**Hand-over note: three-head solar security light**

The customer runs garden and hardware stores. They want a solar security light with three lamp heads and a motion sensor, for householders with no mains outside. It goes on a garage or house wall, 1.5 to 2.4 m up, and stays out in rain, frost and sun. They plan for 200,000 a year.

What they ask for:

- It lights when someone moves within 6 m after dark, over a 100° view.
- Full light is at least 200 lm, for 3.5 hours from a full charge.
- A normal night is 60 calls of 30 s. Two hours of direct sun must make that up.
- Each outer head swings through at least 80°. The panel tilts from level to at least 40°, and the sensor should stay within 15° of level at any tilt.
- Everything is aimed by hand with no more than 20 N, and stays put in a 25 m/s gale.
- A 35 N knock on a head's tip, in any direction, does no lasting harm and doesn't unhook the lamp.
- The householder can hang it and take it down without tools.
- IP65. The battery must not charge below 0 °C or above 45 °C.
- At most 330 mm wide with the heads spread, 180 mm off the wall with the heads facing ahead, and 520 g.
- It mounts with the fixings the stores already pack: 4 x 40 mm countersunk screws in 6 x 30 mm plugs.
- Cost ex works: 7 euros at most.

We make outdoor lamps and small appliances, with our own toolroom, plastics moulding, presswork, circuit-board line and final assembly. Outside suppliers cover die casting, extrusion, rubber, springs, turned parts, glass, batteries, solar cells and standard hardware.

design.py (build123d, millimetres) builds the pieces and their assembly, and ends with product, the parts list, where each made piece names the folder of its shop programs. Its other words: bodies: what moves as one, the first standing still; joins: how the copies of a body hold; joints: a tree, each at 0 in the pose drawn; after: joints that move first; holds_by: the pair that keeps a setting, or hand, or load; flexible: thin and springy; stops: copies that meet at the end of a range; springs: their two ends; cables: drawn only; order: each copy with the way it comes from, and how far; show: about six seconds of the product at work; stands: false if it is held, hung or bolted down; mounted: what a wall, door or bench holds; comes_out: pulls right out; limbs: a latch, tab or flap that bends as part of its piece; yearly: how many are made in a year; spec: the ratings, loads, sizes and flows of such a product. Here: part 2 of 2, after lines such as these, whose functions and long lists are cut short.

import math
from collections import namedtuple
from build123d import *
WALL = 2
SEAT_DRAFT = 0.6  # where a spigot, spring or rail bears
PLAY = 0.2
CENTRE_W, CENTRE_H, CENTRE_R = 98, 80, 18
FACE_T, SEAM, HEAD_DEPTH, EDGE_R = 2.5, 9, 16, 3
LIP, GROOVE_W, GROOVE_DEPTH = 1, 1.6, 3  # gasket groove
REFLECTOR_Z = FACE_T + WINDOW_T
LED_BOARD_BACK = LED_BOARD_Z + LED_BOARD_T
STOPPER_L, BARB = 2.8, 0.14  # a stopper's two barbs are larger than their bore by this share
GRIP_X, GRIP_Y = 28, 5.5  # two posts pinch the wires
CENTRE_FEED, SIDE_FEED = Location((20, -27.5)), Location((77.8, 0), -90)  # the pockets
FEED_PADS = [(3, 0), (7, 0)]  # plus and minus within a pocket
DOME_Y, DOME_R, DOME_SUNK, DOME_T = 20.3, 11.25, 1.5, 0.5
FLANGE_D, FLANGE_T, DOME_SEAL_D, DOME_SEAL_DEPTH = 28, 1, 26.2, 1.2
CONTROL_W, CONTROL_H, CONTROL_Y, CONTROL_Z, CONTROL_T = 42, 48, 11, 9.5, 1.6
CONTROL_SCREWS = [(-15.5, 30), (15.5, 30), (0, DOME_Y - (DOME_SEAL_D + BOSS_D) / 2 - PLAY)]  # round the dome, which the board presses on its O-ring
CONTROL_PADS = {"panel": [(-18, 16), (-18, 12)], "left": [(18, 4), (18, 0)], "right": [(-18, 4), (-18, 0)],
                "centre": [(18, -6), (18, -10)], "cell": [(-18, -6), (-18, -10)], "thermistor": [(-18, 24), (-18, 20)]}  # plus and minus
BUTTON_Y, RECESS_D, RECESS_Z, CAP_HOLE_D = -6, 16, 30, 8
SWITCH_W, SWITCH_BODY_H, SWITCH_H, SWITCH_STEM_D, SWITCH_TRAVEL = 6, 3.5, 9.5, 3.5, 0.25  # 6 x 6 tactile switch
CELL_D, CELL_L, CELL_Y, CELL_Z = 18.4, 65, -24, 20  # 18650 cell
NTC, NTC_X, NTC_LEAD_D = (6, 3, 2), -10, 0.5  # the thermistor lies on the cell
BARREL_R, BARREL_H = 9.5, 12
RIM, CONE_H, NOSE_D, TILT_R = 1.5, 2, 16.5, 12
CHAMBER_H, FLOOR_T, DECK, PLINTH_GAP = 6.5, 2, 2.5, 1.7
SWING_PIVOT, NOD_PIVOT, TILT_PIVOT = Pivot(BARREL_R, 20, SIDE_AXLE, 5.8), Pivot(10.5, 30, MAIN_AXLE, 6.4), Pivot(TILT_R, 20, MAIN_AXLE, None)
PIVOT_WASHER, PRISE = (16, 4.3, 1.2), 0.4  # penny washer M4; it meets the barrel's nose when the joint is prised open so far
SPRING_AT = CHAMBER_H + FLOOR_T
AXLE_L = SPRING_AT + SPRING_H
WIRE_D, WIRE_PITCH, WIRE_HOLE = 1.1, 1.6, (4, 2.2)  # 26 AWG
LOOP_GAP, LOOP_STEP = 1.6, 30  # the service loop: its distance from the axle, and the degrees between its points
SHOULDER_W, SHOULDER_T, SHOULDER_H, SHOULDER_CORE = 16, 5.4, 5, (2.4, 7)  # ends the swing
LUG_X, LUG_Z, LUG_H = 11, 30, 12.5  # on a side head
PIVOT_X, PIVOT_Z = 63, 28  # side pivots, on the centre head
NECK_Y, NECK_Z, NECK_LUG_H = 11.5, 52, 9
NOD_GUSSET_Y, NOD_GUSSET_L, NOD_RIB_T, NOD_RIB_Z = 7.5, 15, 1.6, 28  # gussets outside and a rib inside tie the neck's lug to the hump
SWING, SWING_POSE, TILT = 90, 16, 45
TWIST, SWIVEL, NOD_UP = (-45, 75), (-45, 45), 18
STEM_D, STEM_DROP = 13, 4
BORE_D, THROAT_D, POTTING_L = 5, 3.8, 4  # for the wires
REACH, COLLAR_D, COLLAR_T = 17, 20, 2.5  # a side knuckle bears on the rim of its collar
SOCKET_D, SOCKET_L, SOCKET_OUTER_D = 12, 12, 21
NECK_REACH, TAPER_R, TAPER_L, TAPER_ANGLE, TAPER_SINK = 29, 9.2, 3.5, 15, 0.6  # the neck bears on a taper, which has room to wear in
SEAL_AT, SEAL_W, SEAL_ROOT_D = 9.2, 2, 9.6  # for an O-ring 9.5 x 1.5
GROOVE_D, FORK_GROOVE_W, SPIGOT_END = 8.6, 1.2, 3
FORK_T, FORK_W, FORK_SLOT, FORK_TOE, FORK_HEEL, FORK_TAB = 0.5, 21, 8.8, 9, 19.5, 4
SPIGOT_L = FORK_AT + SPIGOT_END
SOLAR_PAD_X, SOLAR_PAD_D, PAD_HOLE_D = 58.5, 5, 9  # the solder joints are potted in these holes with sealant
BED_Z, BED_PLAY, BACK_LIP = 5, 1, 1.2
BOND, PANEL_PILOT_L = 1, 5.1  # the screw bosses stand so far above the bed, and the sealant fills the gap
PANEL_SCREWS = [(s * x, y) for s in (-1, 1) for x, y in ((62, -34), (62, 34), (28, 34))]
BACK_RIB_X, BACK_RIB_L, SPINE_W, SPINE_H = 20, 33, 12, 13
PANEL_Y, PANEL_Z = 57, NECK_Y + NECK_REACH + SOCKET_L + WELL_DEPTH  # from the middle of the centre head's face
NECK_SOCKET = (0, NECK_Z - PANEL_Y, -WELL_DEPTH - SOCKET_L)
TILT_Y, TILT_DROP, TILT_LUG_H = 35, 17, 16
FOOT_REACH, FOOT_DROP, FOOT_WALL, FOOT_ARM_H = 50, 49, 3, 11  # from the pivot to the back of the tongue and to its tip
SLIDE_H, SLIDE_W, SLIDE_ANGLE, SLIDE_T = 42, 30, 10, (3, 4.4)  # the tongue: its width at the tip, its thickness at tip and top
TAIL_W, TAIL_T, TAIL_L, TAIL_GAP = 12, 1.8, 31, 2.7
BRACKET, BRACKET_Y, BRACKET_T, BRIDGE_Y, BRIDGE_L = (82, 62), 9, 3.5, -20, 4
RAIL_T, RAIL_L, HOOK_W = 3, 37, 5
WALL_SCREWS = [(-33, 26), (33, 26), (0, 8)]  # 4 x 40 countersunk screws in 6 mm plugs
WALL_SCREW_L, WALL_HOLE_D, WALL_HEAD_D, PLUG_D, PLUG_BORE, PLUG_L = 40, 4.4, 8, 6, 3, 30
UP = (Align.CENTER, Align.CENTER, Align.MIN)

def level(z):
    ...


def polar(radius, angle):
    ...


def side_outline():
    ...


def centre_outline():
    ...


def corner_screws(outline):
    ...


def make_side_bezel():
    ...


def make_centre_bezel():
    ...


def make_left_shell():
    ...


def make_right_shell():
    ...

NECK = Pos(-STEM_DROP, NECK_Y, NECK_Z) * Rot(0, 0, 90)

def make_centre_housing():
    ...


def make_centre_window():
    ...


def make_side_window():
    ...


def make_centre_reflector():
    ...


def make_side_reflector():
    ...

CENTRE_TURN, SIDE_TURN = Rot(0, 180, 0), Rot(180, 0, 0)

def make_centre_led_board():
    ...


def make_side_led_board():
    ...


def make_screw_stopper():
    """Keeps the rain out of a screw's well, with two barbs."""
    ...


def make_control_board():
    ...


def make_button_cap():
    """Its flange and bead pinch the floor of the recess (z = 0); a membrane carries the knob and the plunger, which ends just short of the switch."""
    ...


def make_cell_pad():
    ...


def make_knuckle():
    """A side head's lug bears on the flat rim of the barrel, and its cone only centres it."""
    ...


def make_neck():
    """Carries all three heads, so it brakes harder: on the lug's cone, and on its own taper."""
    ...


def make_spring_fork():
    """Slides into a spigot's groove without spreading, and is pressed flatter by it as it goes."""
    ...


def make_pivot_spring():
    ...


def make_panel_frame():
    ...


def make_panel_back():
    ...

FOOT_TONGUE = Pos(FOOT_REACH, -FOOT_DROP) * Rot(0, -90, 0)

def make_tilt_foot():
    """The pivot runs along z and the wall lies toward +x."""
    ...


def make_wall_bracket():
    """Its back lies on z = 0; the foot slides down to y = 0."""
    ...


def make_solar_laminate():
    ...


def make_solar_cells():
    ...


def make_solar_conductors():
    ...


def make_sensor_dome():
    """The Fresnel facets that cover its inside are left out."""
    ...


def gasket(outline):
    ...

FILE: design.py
def potting(length, width):
    """A shot of sealant round a pair of wires, in a hole of that size."""
    with BuildPart() as part:
        with BuildSketch():
            RectangleRounded(length - PLAY / 2, width - PLAY / 2, width / 2 - PLAY)
            with GridLocations(WIRE_PITCH, 0, 2, 1):
                Circle(WIRE_D / 2, mode=Mode.SUBTRACT)
        extrude(amount=POTTING_L)
    return part.part


def make_thermistor():
    with BuildPart() as part:
        Box(*NTC, align=UP)
        fillet(part.faces().sort_by(Axis.Z)[-1].edges(), LIP)
    return part.part

def make_switch_body():
    with BuildPart() as part:
        Box(SWITCH_W, SWITCH_W, SWITCH_BODY_H, align=UP)
        with GridLocations(0, 4.5, 1, 2):  # terminals
            Box(9, 0.7, 0.3, align=UP)
        with Locations(level(SWITCH_BODY_H)):
            Hole(SWITCH_STEM_D / 2 + PLAY / 2, 1 + SWITCH_TRAVEL)
    return part.part


def make_switch_stem():
    with BuildPart() as part:
        with Locations(level(SWITCH_BODY_H - 1)):
            Cylinder(SWITCH_STEM_D / 2, SWITCH_H - SWITCH_BODY_H + 1, align=UP)
    return part.part


def make_cell():
    with BuildPart() as part:
        Cylinder(CELL_D / 2, CELL_L - 1.2, align=UP)
        chamfer(part.edges().filter_by(GeomType.CIRCLE), 0.4)
        Cylinder(3.3, CELL_L, align=UP)
    return part.part


def ring(outer, bore, height):
    with BuildPart() as part:
        Cylinder(outer / 2, height, align=UP)
        Hole(bore / 2)
    return part.part


def o_ring(bore, cord):
    with BuildPart() as part:
        Torus((bore + cord) / 2, cord / 2)
    return part.part


def screw(d, length, head_d, head_h, point=0):
    """Pan head with a cross recess."""
    with BuildPart() as part:
        Cylinder(head_d / 2, head_h, align=UP)
        fillet(part.edges().sort_by(Axis.Z)[-1], head_h / 2)
        with Locations(level(head_h)), PolarLocations(0, 2, angular_range=180):
            Box(d, d / 5, head_h, mode=Mode.SUBTRACT)
        with Locations(level(point - length)):
            Cylinder(d / 2, length - point, align=UP)
        if point:
            with Locations(level(-length)):
                Cone(d / 10, d / 2, point, align=UP)
    return part.part


def make_wall_screw():
    with BuildPart() as part:
        with BuildSketch(Plane.XZ):
            Polygon((0, 0), (0, -WALL_SCREW_L), (0.15, -WALL_SCREW_L), (2, 4.8 - WALL_SCREW_L), (2, -2), (WALL_HEAD_D / 2, 0), align=None)
        revolve(axis=Axis.Z)
    return part.part


# Places
HEIGHT = CENTRE_H / 2
HEAD = Plane((0, 0, HEIGHT), (-1, 0, 0), (0, 1, 0)).location
PANEL = Pos(0, PANEL_Y, HEIGHT + PANEL_Z)
FOOT = PANEL * Plane((0, TILT_Y, -TILT_DROP), (0, 1, 0), (1, 0, 0)).location
BRACKET_AT = FOOT * FOOT_TONGUE * Pos(0, 0, -BRACKET_T)
LEFT_LUG = HEAD * Pos(PIVOT_X, 0, PIVOT_Z) * Rot(0, -SWING_POSE, 0)
RIGHT_LUG = HEAD * Pos(-PIVOT_X, 0, PIVOT_Z) * Rot(0, SWING_POSE, 0)
NECK_LUG = HEAD * NECK
LEFT, RIGHT_SHELL = LEFT_LUG * Pos(-LUG_X, 0, -LUG_Z), RIGHT_LUG * Pos(LUG_X, 0, -LUG_Z)
SIDES = [LEFT, RIGHT_SHELL * Rot(0, 0, 180)]
KNUCKLES = [Pos(-PIVOT_X, PIVOT_Z, HEIGHT) * Rot(0, 0, 180), Pos(PIVOT_X, PIVOT_Z, HEIGHT), Pos(STEM_DROP, NECK_Z, HEIGHT + NECK_Y) * Rot(0, 90, 0)]  # left, right, neck
REACHES, LUGS, WIRED = [REACH, REACH, NECK_REACH], [LEFT_LUG, RIGHT_LUG, NECK_LUG], [SWING_PIVOT, SWING_PIVOT, NOD_PIVOT]
SPIGOTS = [at * Plane((-reach, 0, -STEM_DROP), (0, s, 0), (-1, 0, 0)).location for at, reach, s in zip(KNUCKLES, REACHES, (-1, 1, -1))]
FORKS = [at * Pos(0, 0, SOCKET_L) * turn for at, turn in zip(SPIGOTS, (Rot(0, -SEAT_DRAFT, 0), Rot(0, -SEAT_DRAFT, 0), Rot(0, 0, -90)))]
PIVOTS = [*[at * Rot(180, 0, 0) for at in KNUCKLES], FOOT]  # left, right, nod, tilt
THERMISTOR = HEAD * Pos(NTC_X, CELL_Y + CELL_D / 2, CELL_Z) * Rot(-90, 0, 0)
SWITCH = HEAD * Pos(0, BUTTON_Y, CONTROL_Z + CONTROL_T)
CASE_SCREWS = [at * Pos(p.X, p.Y, SEAM + WALL) for at, outline in zip([HEAD, *SIDES], (centre_outline(), side_outline(), side_outline())) for p in corner_screws(outline)]
STOPPERS = [at * Pos(0, 0, HEAD_DEPTH - SEAM - WALL - STOPPER_L - PLAY) for at in CASE_SCREWS]
CASE_SCREWS += [HEAD * Pos(*p, CONTROL_Z + CONTROL_T) for p in CONTROL_SCREWS]

if __name__ == "__main__":
    side_bezel, side_window, side_reflector, side_board, side_gasket = make_side_bezel(), make_side_window(), make_side_reflector(), make_side_led_board(), gasket(side_outline())
    side_knuckle, spigot_seal, fork = make_knuckle(), o_ring(9.5, 1.5), make_spring_fork()
    pivot_spring, pivot_washer = make_pivot_spring(), ring(*PIVOT_WASHER)
    pivot_screw, long_screw = screw(3.5, 13, 6.6, 2.9, point=2.8), screw(4.2, 22, 8, 3.5, point=3.4)
    case_screw, panel_screw = screw(2.2, 8, 4.2, 1.8, point=1.8), screw(2.2, 6.5, 4.2, 1.8, point=1.8)
    lug_potting, spigot_potting, screw_stopper = potting(*WIRE_HOLE), potting(BORE_D, BORE_D), make_screw_stopper()
    wall_screw, wall_plug = make_wall_screw(), ring(PLUG_D, PLUG_BORE, PLUG_L)
    assembly = Compound(children=[
        HEAD * make_centre_bezel(),  # Centre bezel-1
        HEAD * make_centre_housing(),  # Centre housing-1
        HEAD * Pos(0, 0, FACE_T) * make_centre_window(),  # Centre window-1
        HEAD * Pos(0, 0, REFLECTOR_Z) * make_centre_reflector(),  # Centre reflector-1
        HEAD * Pos(0, 0, LED_BOARD_BACK) * CENTRE_TURN * make_centre_led_board(),  # Centre LED board-1
        HEAD * Pos(0, 0, SEAM - GROOVE_DEPTH) * gasket(centre_outline()),  # Centre gasket-1
        HEAD * Pos(0, DOME_Y) * make_sensor_dome(),  # Sensor dome-1
        HEAD * Pos(0, DOME_Y, FACE_T - DOME_SEAL_DEPTH / 2) * o_ring(22, 1.5),  # Dome O-ring-1
        HEAD * Pos(0, 0, CONTROL_Z) * make_control_board(),  # Control board-1
        SWITCH * make_switch_body(),  # Switch body-1
        SWITCH * make_switch_stem(),  # Switch stem-1
        HEAD * Pos(0, BUTTON_Y, RECESS_Z) * make_button_cap(),  # Button cap-1
        HEAD * Pos(-CELL_L / 2, CELL_Y, CELL_Z) * Rot(0, 90, 0) * make_cell(),  # Cell-1
        HEAD * Pos(0, CELL_Y, LED_BOARD_BACK) * make_cell_pad(),  # Cell pad-1
        THERMISTOR * make_thermistor(),  # Thermistor-1
        LEFT * make_left_shell(),  # Left shell-1

        RIGHT_SHELL * make_right_shell(),  # Right shell-1
        *[at * side_bezel for at in SIDES],  # Side bezel
        *[at * Pos(0, 0, FACE_T) * side_window for at in SIDES],  # Side window
        *[at * Pos(0, 0, REFLECTOR_Z) * side_reflector for at in SIDES],  # Side reflector
        *[at * Pos(0, 0, LED_BOARD_BACK) * SIDE_TURN * side_board for at in SIDES],  # Side LED board
        *[at * Pos(0, 0, SEAM - GROOVE_DEPTH) * side_gasket for at in SIDES],  # Side gasket
        *[at * case_screw for at in CASE_SCREWS],  # Case screw
        *[at * screw_stopper for at in STOPPERS],  # Screw stopper
        *[at * side_knuckle for at in KNUCKLES[:2]],  # Knuckle
        KNUCKLES[2] * make_neck(),  # Neck-1
        *[at * Pos(0, 0, SEAL_AT) * spigot_seal for at in SPIGOTS],  # Spigot O-ring
        *[at * fork for at in FORKS],  # Spring fork
        *[at * Pos(0, 0, SPIGOT_L - POTTING_L) * spigot_potting for at in SPIGOTS],  # Spigot potting
        *[at * Pos(0, -CONE_H, -pivot.wire_r) * Rot(-90, 0, 0) * lug_potting for at, pivot in zip(LUGS, WIRED)],  # Lug potting
        *[at * Pos(0, 0, SPRING_AT) * pivot_spring for at in PIVOTS],  # Pivot spring
        *[at * Pos(0, 0, AXLE_L) * pivot_washer for at in PIVOTS],  # Pivot washer
        *[at * Pos(0, 0, AXLE_L + PIVOT_WASHER[2]) * pivot_screw for at in PIVOTS[:2]],  # Pivot screw
        *[at * Pos(0, 0, AXLE_L + PIVOT_WASHER[2]) * long_screw for at in PIVOTS[2:]],  # Long pivot screw
        PANEL * make_panel_frame(),  # Panel frame-1
        PANEL * make_panel_back(),  # Panel back-1
        PANEL * Pos(0, 0, BED_Z + BOND) * make_solar_laminate(),  # Solar laminate-1
        PANEL * Pos(0, 0, BED_Z + BOND) * make_solar_cells(),  # Solar cells-1
        PANEL * Pos(0, 0, BED_Z + BOND) * make_solar_conductors(),  # Solar conductors-1
        *[PANEL * Pos(*p, -WALL) * Rot(180, 0, 0) * panel_screw for p in PANEL_SCREWS],  # Panel screw
        FOOT * make_tilt_foot(),  # Tilt foot-1
        BRACKET_AT * make_wall_bracket(),  # Wall bracket-1
        *[BRACKET_AT * Pos(*p, BRACKET_T - PLAY) * wall_screw for p in WALL_SCREWS],  # Wall screw
        *[BRACKET_AT * Pos(*p, -PLUG_L) * wall_plug for p in WALL_SCREWS],  # Wall plug
    ])


def copies(name, *numbers):
    return [f"{name}-{n}" for n in numbers]


def made(folder, material="ASA", finish="#26282c plastic"):
    return {"folder": folder, "material": material, "finish": finish}


def spot(body, at, point, way):
    return [body, list((at * Pos(point)).position), list((at * Pos(way)).position - at.position)]


def through_knuckle(n, body, side):
    """From the end of a spigot to the chamber in its barrel, and as a service loop the long way round the axle, one wire above the other."""
    end, turn, pivot = -REACHES[n] - SPIGOT_L, (1, -1, -1)[n], WIRED[n]
    hole = 270 - (SWING_POSE, SWING_POSE, 0)[n]  # degrees from the throat
    radius, z = pivot.axle.d / 2 + LOOP_GAP, (-CONE_H - CHAMBER_H + turn * side * WIRE_PITCH) / 2
    return [*[spot(body, KNUCKLES[n], (x, side * WIRE_PITCH / 2, -STEM_DROP), (1, 0, 0)) for x in (end, end + POTTING_L, RIM - pivot.barrel_r)],
            *[spot(body, KNUCKLES[n], (*polar(radius, 180 + turn * a), z), (*polar(1, 180 + turn * (a + 90)), 0)) for a in range(LOOP_STEP, hole - LOOP_STEP // 2, LOOP_STEP)]]


def from_control(name, k, height=4):
    top = CONTROL_Z + CONTROL_T
    return [spot("centre head", HEAD, (*CONTROL_PADS[name][k], z), (0, 0, 1)) for z in (top, top + height)]


def feed_pad(feed, k, lift):
    return (*list((feed * Pos(FEED_PADS[k])).position)[:2], LED_BOARD_BACK + lift)


def into_lug(n, body, side):
    """From the barrel up through the lug's deck."""
    at, x = LUGS[n], side * WIRE_PITCH / 2
    return [spot(body, at, (x, y, -WIRED[n].wire_r), (0, 1, 0)) for y in (-CONE_H, DECK)] + [spot(body, at, (x, DECK + WALL, -BARREL_R - 1), (0, 0, -1))]


def backward(stops):
    return [[body, point, [-v for v in way]] for body, point, way in stops[::-1]]


def wires(k):
    """The five plus (0) or minus (1) wires, and one of the thermistor's leads."""
    s = 1 - 2 * k
    x, y, z = feed_pad(CENTRE_FEED, k, 1.4)  # the centre head's pair passes under the cell, beside its pad
    runs = [from_control("centre", k, 2) + [spot("centre head", HEAD, (x, at, z), (0, -1, 0)) for at in (CELL_Y + CELL_D / 2, CELL_Y - LIP)]
            + [spot("centre head", HEAD, feed_pad(CENTRE_FEED, k, 0), (0, 0, -1))]]
    for n, (name, at) in enumerate((("left", LEFT_LUG), ("right", RIGHT_LUG))):
        head, out = f"{name} head", 1 - 2 * n
        runs.append(from_control(name, k) + through_knuckle(n, f"{name} knuckle", s) + into_lug(n, head, s)
                    + [spot(head, at, (out * (x - LUG_X), GRIP_Y + s * WIRE_D / 2, SEAM + WALL - LUG_Z), (out, 0, 0)) for x in (LUG_X + BARREL_R, GRIP_X)]
                    + [spot(head, SIDES[n], feed_pad(SIDE_FEED, k, lift), (0, 0, -1)) for lift in (2, 0)])
    past_rib = spot("centre head", NECK_LUG, (s * WIRE_PITCH / 2, DECK + WALL, NOD_RIB_Z - WALL - NECK_Z), (0, 0, -1))
    runs.append(from_control("panel", k) + backward(through_knuckle(2, "neck", s) + into_lug(2, "centre head", s) + [past_rib])
                + [spot("panel", PANEL, (s * BORE_D / 2, NECK_SOCKET[1], 2), (s, 0, 0)), spot("panel", PANEL, (s * (BACK_RIB_X + 10), NECK_SOCKET[1], 1.5), (s, 0, 0)), spot("panel", PANEL, (s * SOLAR_PAD_X, -PAD_HOLE_D, 1.5), (0, 1, 0)),
                   spot("panel", PANEL, (s * SOLAR_PAD_X, 0, BED_Z + BOND - 0.1), (0, 0, 1))])
    y, z = CELL_Y + CELL_D / 2 - WALL, CONTROL_Z + CONTROL_T + WIRE_D  # the cell's pair lies along the cell, clear of the forks and the button
    runs.append(from_control("cell", k, 3) + [spot("centre head", HEAD, (x, y, z), (s, 0, 0)) for x in (CONTROL_PADS["cell"][k][0] + s * CELL_D / 2, s * CELL_L / 2)]
                + [spot("centre head", HEAD, (s * (CELL_L / 2 + WIRE_D), CELL_Y + CELL_D / 4, CELL_Z - CELL_D / 4), (0, -1, 1)),
                   spot("centre head", HEAD, (s * CELL_L / 2, CELL_Y, CELL_Z), (-s, -1, 1))])
    x, y = CONTROL_PADS["thermistor"][k]  # these leads bend over at once, under the housing's back
    lead = [from_control("thermistor", k)[0], spot("centre head", HEAD, (x + LIP + s * NTC_LEAD_D, y - WALL, HEAD_DEPTH - WALL - LIP), (0, -1, 0)),
            spot("centre head", THERMISTOR, (s * NTC_LEAD_D, 0, NTC[2]), (0, 0, -1))]
    return [*[{"d": WIRE_D, "finish": ("red pvc", "black pvc")[k], "through": run} for run in runs], {"d": NTC_LEAD_D, "finish": "black pvc", "through": lead}]


def put(names, way, travel=40):
    return {"put": names if isinstance(names, list) else [names], "from": list(way), "travel": travel}


def back_of(at):
    return list((at * Pos(0, 0, 1)).position - at.position)


def light_stack(kind, n, at):
    return [{"put": [f"{kind} bezel-{n}"]}, *[put(f"{kind} {piece}-{n}", back_of(at)) for piece in ("window", "reflector", "LED board", "gasket")]]


def pot(copy):
    """A lug is potted first, from its cone's open face. Its spigot is potted last, with the hinge at the stop where the loop is
    tightest (side head forward, centre head up): the wires are drawn taut there and let back by 2 mm."""
    return {"put": [copy], "in_place": "poured"}


def fit_knuckle(n, copy, way, mouth):
    """The knuckle comes from outside; its fork comes in through the open side, and slides into the groove."""
    slide = FORKS[n - 1] * Pos(-FORK_TOE - GROOVE_D / 2, 0, 0)
    return [{"group": f"knuckle {n}", "steps": [{"put": [copy]}, put(f"Spigot O-ring-{n}", [-v for v in way], 15)]}, put(f"@knuckle {n}", way),
            {"put": [f"Spring fork-{n}"], "path": [list(slide.position - FORKS[n - 1].position), [50 * v for v in mouth]]}]


def clamp_set(n):
    return [f"Pivot spring-{n}", f"Pivot washer-{n}", f"Pivot screw-{n}" if n <= 2 else f"Long pivot screw-{n - 2}"]


def clamp_pivot(n):
    return [put(copy, back_of(PIVOTS[n - 1])) for copy in clamp_set(n)]


def close_case(n, way):
    """The four screws of the centre (0), left or right head, and their stoppers."""
    return [put(copies(piece, *range(4 * n + 1, 4 * n + 5)), way, 60) for piece in ("Case screw", "Screw stopper")]


def case_copies(n):
    return [copy for step in close_case(n, Y) for copy in step["put"]]


def side_head(n, name):
    at = SIDES[n - 1]
    return {"group": f"{name} head", "steps": [*light_stack("Side", n, at), put(f"{name.title()} shell-1", back_of(at)), *close_case(n, back_of(at)), pot(f"Lug potting-{n}")]}


def side_copies(n, name):
    pieces = ["Side bezel", "Side window", "Side reflector", "Side LED board", "Side gasket", "Lug potting"]
    return [f"{name} shell-1", *[f"{p}-{n}" for p in pieces], *case_copies(n), *clamp_set(n)]


def hinge(name, on, moves, at, axis, span, holds_by):
    return {"name": name, "type": "hinge", "on": on, "moves": moves, "at": list(at.position), "axis": list(axis), "range": list(span), "holds_by": holds_by}


X, Y, Z = (1, 0, 0), (0, 1, 0), (0, 0, 1)
LEFTWARD, FORWARD, DOWN = (-1, 0, 0), (0, -1, 0), (0, 0, -1)
SPIGOT_SET = ["Spigot O-ring", "Spigot potting"]
SOLAR = "solar laminate 5.5 V 1.5 W, 137 x 81 x 2.5, 11 strips on one ribbon"
SPONGE = {"material": "foam", "finish": "black foam", "grams": 0.2}
SEALANT = {"material": "silicone", "finish": "white rubber", "grams": 0.05}
TACTILE = "tactile switch 6 x 6 x 9.5, surface mount, 1.6 N"
BOARD_SCREWS = copies("Case screw", 13, 14, 15)
PIVOT_BODIES = [("left knuckle", "left head"), ("right knuckle", "right head"), ("neck", "centre head"), ("foot", "panel")]
LATCH_TURN = 4.5  # of the tail, to clear the bridge
SWING_RANGE = (-SWING_POSE - 1, SWING - SWING_POSE + 2)
JOINTS = [
    hinge("panel tilt", "foot", "panel", FOOT, X, (0, TILT + 1), ["Panel back-1", "Tilt foot-1"]),
    hinge("swivel", "panel", "neck", SPIGOTS[2], Z, SWIVEL, ["Neck-1", "Panel back-1"]),
    hinge("nod", "neck", "centre head", KNUCKLES[2], X, (-NOD_UP - 1, SWING - NOD_UP + 2), ["Centre housing-1", "Neck-1"]),
    hinge("left twist", "centre head", "left knuckle", SPIGOTS[0], X, TWIST, ["Knuckle-1", "Centre housing-1"]),
    hinge("right twist", "centre head", "right knuckle", SPIGOTS[1], X, TWIST, ["Knuckle-2", "Centre housing-1"]),
    hinge("left swing", "left knuckle", "left head", KNUCKLES[0], DOWN, SWING_RANGE, ["Left shell-1", "Knuckle-1"]),
    hinge("right swing", "right knuckle", "right head", KNUCKLES[1], Z, SWING_RANGE, ["Right shell-1", "Knuckle-2"]),
]

product = {
    "name": "Three-head solar security light",
    "yearly": 200000,
    "pieces": {
        "Centre bezel": made("centre_bezel"),
        "Centre housing": made("centre_housing"),
        "Side bezel": made("side_bezel"),
        "Left shell": made("left_shell"),
        "Right shell": made("right_shell"),
        "Knuckle": made("knuckle"),
        "Neck": made("neck"),
        "Panel frame": made("panel_frame"),
        "Panel back": made("panel_back"),
        "Tilt foot": made("tilt_foot"),
        "Wall bracket": made("wall_bracket"),
        "Centre window": made("centre_window", "PC", "clear"),
        "Side window": made("side_window", "PC", "clear"),
        "Centre reflector": made("centre_reflector", "ASA", "white plastic"),
        "Side reflector": made("side_reflector", "ASA", "white plastic"),
        "Spring fork": {**made("spring_fork", "stainless spring steel 301", "bright steel"), "flexible": True},
        "Pivot spring": made("pivot_spring", "stainless steel 304", "bright steel"),
        "Button cap": made("button_cap", "silicone", "black rubber"),
        "Screw stopper": made("screw_stopper", "silicone", "black rubber"),
        "Cell pad": made("cell_pad", "foam", "white foam"),
        "Centre LED board": made("centre_led_board", "FR4", "white plastic"),
        "Side LED board": made("side_led_board", "FR4", "white plastic"),
        "Control board": made("control_board", "FR4", "green plastic"),
        "Solar laminate": {"bought": SOLAR, "material": "fibreglass and epoxy", "finish": "#3a3c42 plastic", "grams": 42},
        "Solar cells": {"bought": SOLAR, "material": "silicon", "finish": "#3c4664 plastic", "grams": 5.5},
        "Solar conductors": {"bought": SOLAR, "material": "tinned copper", "finish": "tinned", "grams": 0.2},
        "Sensor dome": {"bought": "PIR Fresnel dome lens, 22.5 across, 0.5 wall, fully faceted, 120 degrees, 8 m", "material": "HDPE", "finish": "#dde2e8 plastic", "grams": 1.2},
        "Thermistor": {"bought": "NTC thermistor 10k, epoxy bead on insulated leads", "material": "epoxy", "finish": "black plastic", "grams": 0.1},
        "Centre gasket": {"bought": "closed-cell EPDM sponge strip 1.5 x 3, 314 long, ends glued", **SPONGE},
        "Side gasket": {"bought": "closed-cell EPDM sponge strip 1.5 x 3, 279 long, ends glued", **SPONGE},
        "Lug potting": {"bought": "neutral-cure silicone sealant, 0.04 ml", **SEALANT},
        "Spigot potting": {"bought": "neutral-cure silicone sealant, 0.07 ml", **SEALANT},
        "Switch body": {"bought": TACTILE, "material": "PA6", "finish": "black plastic", "grams": 0.25},
        "Switch stem": {"bought": TACTILE, "material": "acetal (POM)", "finish": "black plastic", "grams": 0.1},
        "Cell": {"bought": "CELL 18650"},  # lithium-ion, 3.7 V, 2400 mAh, with solder tabs
        "Dome O-ring": {"bought": "ORING 22x1.5"},
        "Spigot O-ring": {"bought": "ORING 9.5x1.5"},
        "Pivot screw": {"bought": "TAPPING 3.5x13"},
        "Long pivot screw": {"bought": "TAPPING 4.2x22"},
        "Pivot washer": {"bought": "large or penny washer M4, 16 x 1.2, zinc steel", "material": "steel", "finish": "zinc steel", "grams": 1.8},
        "Case screw": {"bought": "TAPPING 2.2x8"},
        "Panel screw": {"bought": "TAPPING 2.2x6.5"},
        "Wall screw": {"bought": "WOOD 4x40"},
        "Wall plug": {"bought": "wall plug 6 x 30, nylon", "material": "PA6", "finish": "white plastic", "grams": 0.5},
    },
    "bodies": {
        "wall": ["Wall bracket-1"],
        "foot": ["Tilt foot-1"],
        "panel": ["Panel frame-1", "Panel back-1", "Solar laminate-1", "Solar cells-1", "Solar conductors-1", "Spring fork-3", *copies("Panel screw", *range(1, 7)), *clamp_set(4)],
        "neck": ["Neck-1", *[f"{p}-3" for p in SPIGOT_SET]],
        "centre head": [*[f"Centre {p}-1" for p in ("bezel", "housing", "window", "reflector", "LED board", "gasket")], "Sensor dome-1", "Dome O-ring-1", "Control board-1",
                        "Switch body-1", "Button cap-1", "Cell-1", "Cell pad-1", "Thermistor-1", *copies("Spring fork", 1, 2), *case_copies(0), *BOARD_SCREWS, "Lug potting-3", *clamp_set(3)],
        "switch stem": ["Switch stem-1"],  # the cap's knob and plunger move with it as the membrane flexes
        "left knuckle": ["Knuckle-1", *[f"{p}-1" for p in SPIGOT_SET]],
        "right knuckle": ["Knuckle-2", *[f"{p}-2" for p in SPIGOT_SET]],
        "left head": side_copies(1, "Left"),
        "right head": side_copies(2, "Right"),
    },
    "joins": [  # the glue is silicone sealant, but the cell pad is self-adhesive
        ["Centre window-1", "Centre bezel-1", "glue"], ["Side window-1", "Side bezel-1", "glue"], ["Side window-2", "Side bezel-2", "glue"],
        ["Solar laminate-1", "Panel frame-1", "glue"], ["Panel back-1", "Panel frame-1", "glue"],
        ["Switch body-1", "Control board-1", "solder"], ["Button cap-1", "Centre housing-1", "snap"], ["Cell pad-1", "Centre LED board-1", "glue"],
        ["Thermistor-1", "Cell-1", "glue"],
        *[[f"Spigot potting-{n}", copy, "glue"] for n, copy in enumerate(("Knuckle-1", "Knuckle-2", "Neck-1"), 1)],
        *[[f"Lug potting-{n}", copy, "glue"] for n, copy in enumerate(("Left shell-1", "Right shell-1", "Centre housing-1"), 1)],
        *[[f"Screw stopper-{k + 1}", ("Centre housing-1", "Left shell-1", "Right shell-1")[k // 4], "press"] for k in range(len(STOPPERS))],
    ],
    "joints": [
        {"name": "hang", "type": "slide", "on": "wall", "moves": "foot", "at": list(BRACKET_AT.position), "axis": list(Z), "range": [0, RAIL_L + TAIL_L], "comes_out": True, "holds_by": ["Tilt foot-1", "Wall bracket-1"], "after": {"latch": LATCH_TURN}},
        *JOINTS,
        {"name": "press", "type": "slide", "on": "centre head", "moves": "switch stem", "at": list(SWITCH.position), "axis": list(FORWARD), "range": [0, SWITCH_TRAVEL]},
    ],
    "stops": [{"joint": "hang", "at": 0, "between": ["Tilt foot-1", "Wall bracket-1"]},
              *[{"joint": j["name"], "at": end, "between": j["holds_by"]} for j in JOINTS for end in j["range"]]],
    "limbs": [{"name": "latch", "of": "Tilt foot-1", "box": [[FOOT_REACH - 2 * SLIDE_T[1], -FOOT_DROP - TAIL_L - LIP, -TAIL_W], [FOOT_REACH, -FOOT_DROP - LIP, TAIL_W]],
               "at": list((FOOT * FOOT_TONGUE * Pos(0, -LIP, TAIL_GAP + TAIL_T / 2)).position), "axis": list(X), "range": [0, LATCH_TURN]}],
    "springs": [{"copy": f"Pivot spring-{n}", "from": spot(barrel, at, (0, 0, SPRING_AT), Z)[:2], "to": spot(head, at, (0, 0, AXLE_L), Z)[:2]}
                for n, (at, (barrel, head)) in enumerate(zip(PIVOTS, PIVOT_BODIES), 1)],
    "cables": wires(0) + wires(1),
    "order": [  # each pair of wires is laid round its axle and pushed through the open barrel before the lug goes in, and soldered to the control board while that is still loose
        {"put": copies("Wall plug", 1, 2, 3)}, put("Wall bracket-1", FORWARD), put(copies("Wall screw", 1, 2, 3), FORWARD, 50),
        {"group": "lamp", "steps": [
            {"put": ["Centre housing-1"]}, pot("Lug potting-3"), put("Button cap-1", Y),
            {"group": "panel", "steps": [{"put": ["Panel back-1"]}, *fit_knuckle(3, "Neck-1", DOWN, Z)]},
            {"put": ["@panel"], "path": [[-AXLE_L - SHOULDER_H - LIP, 0, 0], [0, 0, 60]]}, *clamp_pivot(3), pot("Spigot potting-3"),
            {"group": "frame", "steps": [{"put": ["Panel frame-1"]}, put(["Solar laminate-1", "Solar cells-1", "Solar conductors-1"], Z)]},
            put("@frame", Z), put(copies("Panel screw", *range(1, 7)), DOWN),
            *fit_knuckle(1, "Knuckle-1", LEFTWARD, FORWARD), *fit_knuckle(2, "Knuckle-2", X, FORWARD),
            side_head(1, "left"), {"put": ["@left head"], "path": [[0, 0, AXLE_L + LIP / 2], [-60, 0, 0]]}, *clamp_pivot(1), pot("Spigot potting-1"),
            side_head(2, "right"), {"put": ["@right head"], "path": [[0, 0, AXLE_L + LIP / 2], [60, 0, 0]]}, *clamp_pivot(2), pot("Spigot potting-2"),
            {"group": "cell", "steps": [{"put": ["Cell-1"]}, put("Thermistor-1", Z)]}, put("@cell", FORWARD),
            {"group": "centre front", "steps": [
                *light_stack("Centre", 1, HEAD), put("Dome O-ring-1", Y), put("Sensor dome-1", Y),
                {"group": "control", "steps": [{"put": ["Control board-1"]}, put(["Switch body-1", "Switch stem-1"], Y)]},
                put("@control", Y), put(BOARD_SCREWS, Y), put("Cell pad-1", Y)]},
            put("@centre front", FORWARD), *close_case(0, Y),
            put("Tilt foot-1", X, 100), *clamp_pivot(4)]},
        put("@lamp", Z, 100),
    ],

    "show": [
        {"move": {"panel tilt": 30, "nod": -15}, "seconds": 1.2},
        {"move": {"left swing": 35, "right swing": 35}, "seconds": 1},
        {"move": {"left twist": 25, "right twist": 25, "swivel": 20}, "seconds": 1},
        {"light": True, "seconds": 1},
        {"move": {"left swing": 0, "right swing": 0, "left twist": 0, "right twist": 0, "swivel": 0, "panel tilt": 0, "nod": 15}, "seconds": 1.5},
    ],
    "stands": False,
    "mounted": ["Wall bracket-1", *copies("Wall screw", 1, 2, 3)],  # the wall holds the screws through their plugs
    "spec": {"volts": 3.7, "watts": 2.2, "ip": 65, "run_hours": 4, "grams": 450, "size": [280, None, None],  # the volts are the cell's; the panel charges it from 5.5
             "loads": [{"joint": joint, "newtons": 35} for joint in ("panel tilt", "nod", "left swing", "left twist")]},
}
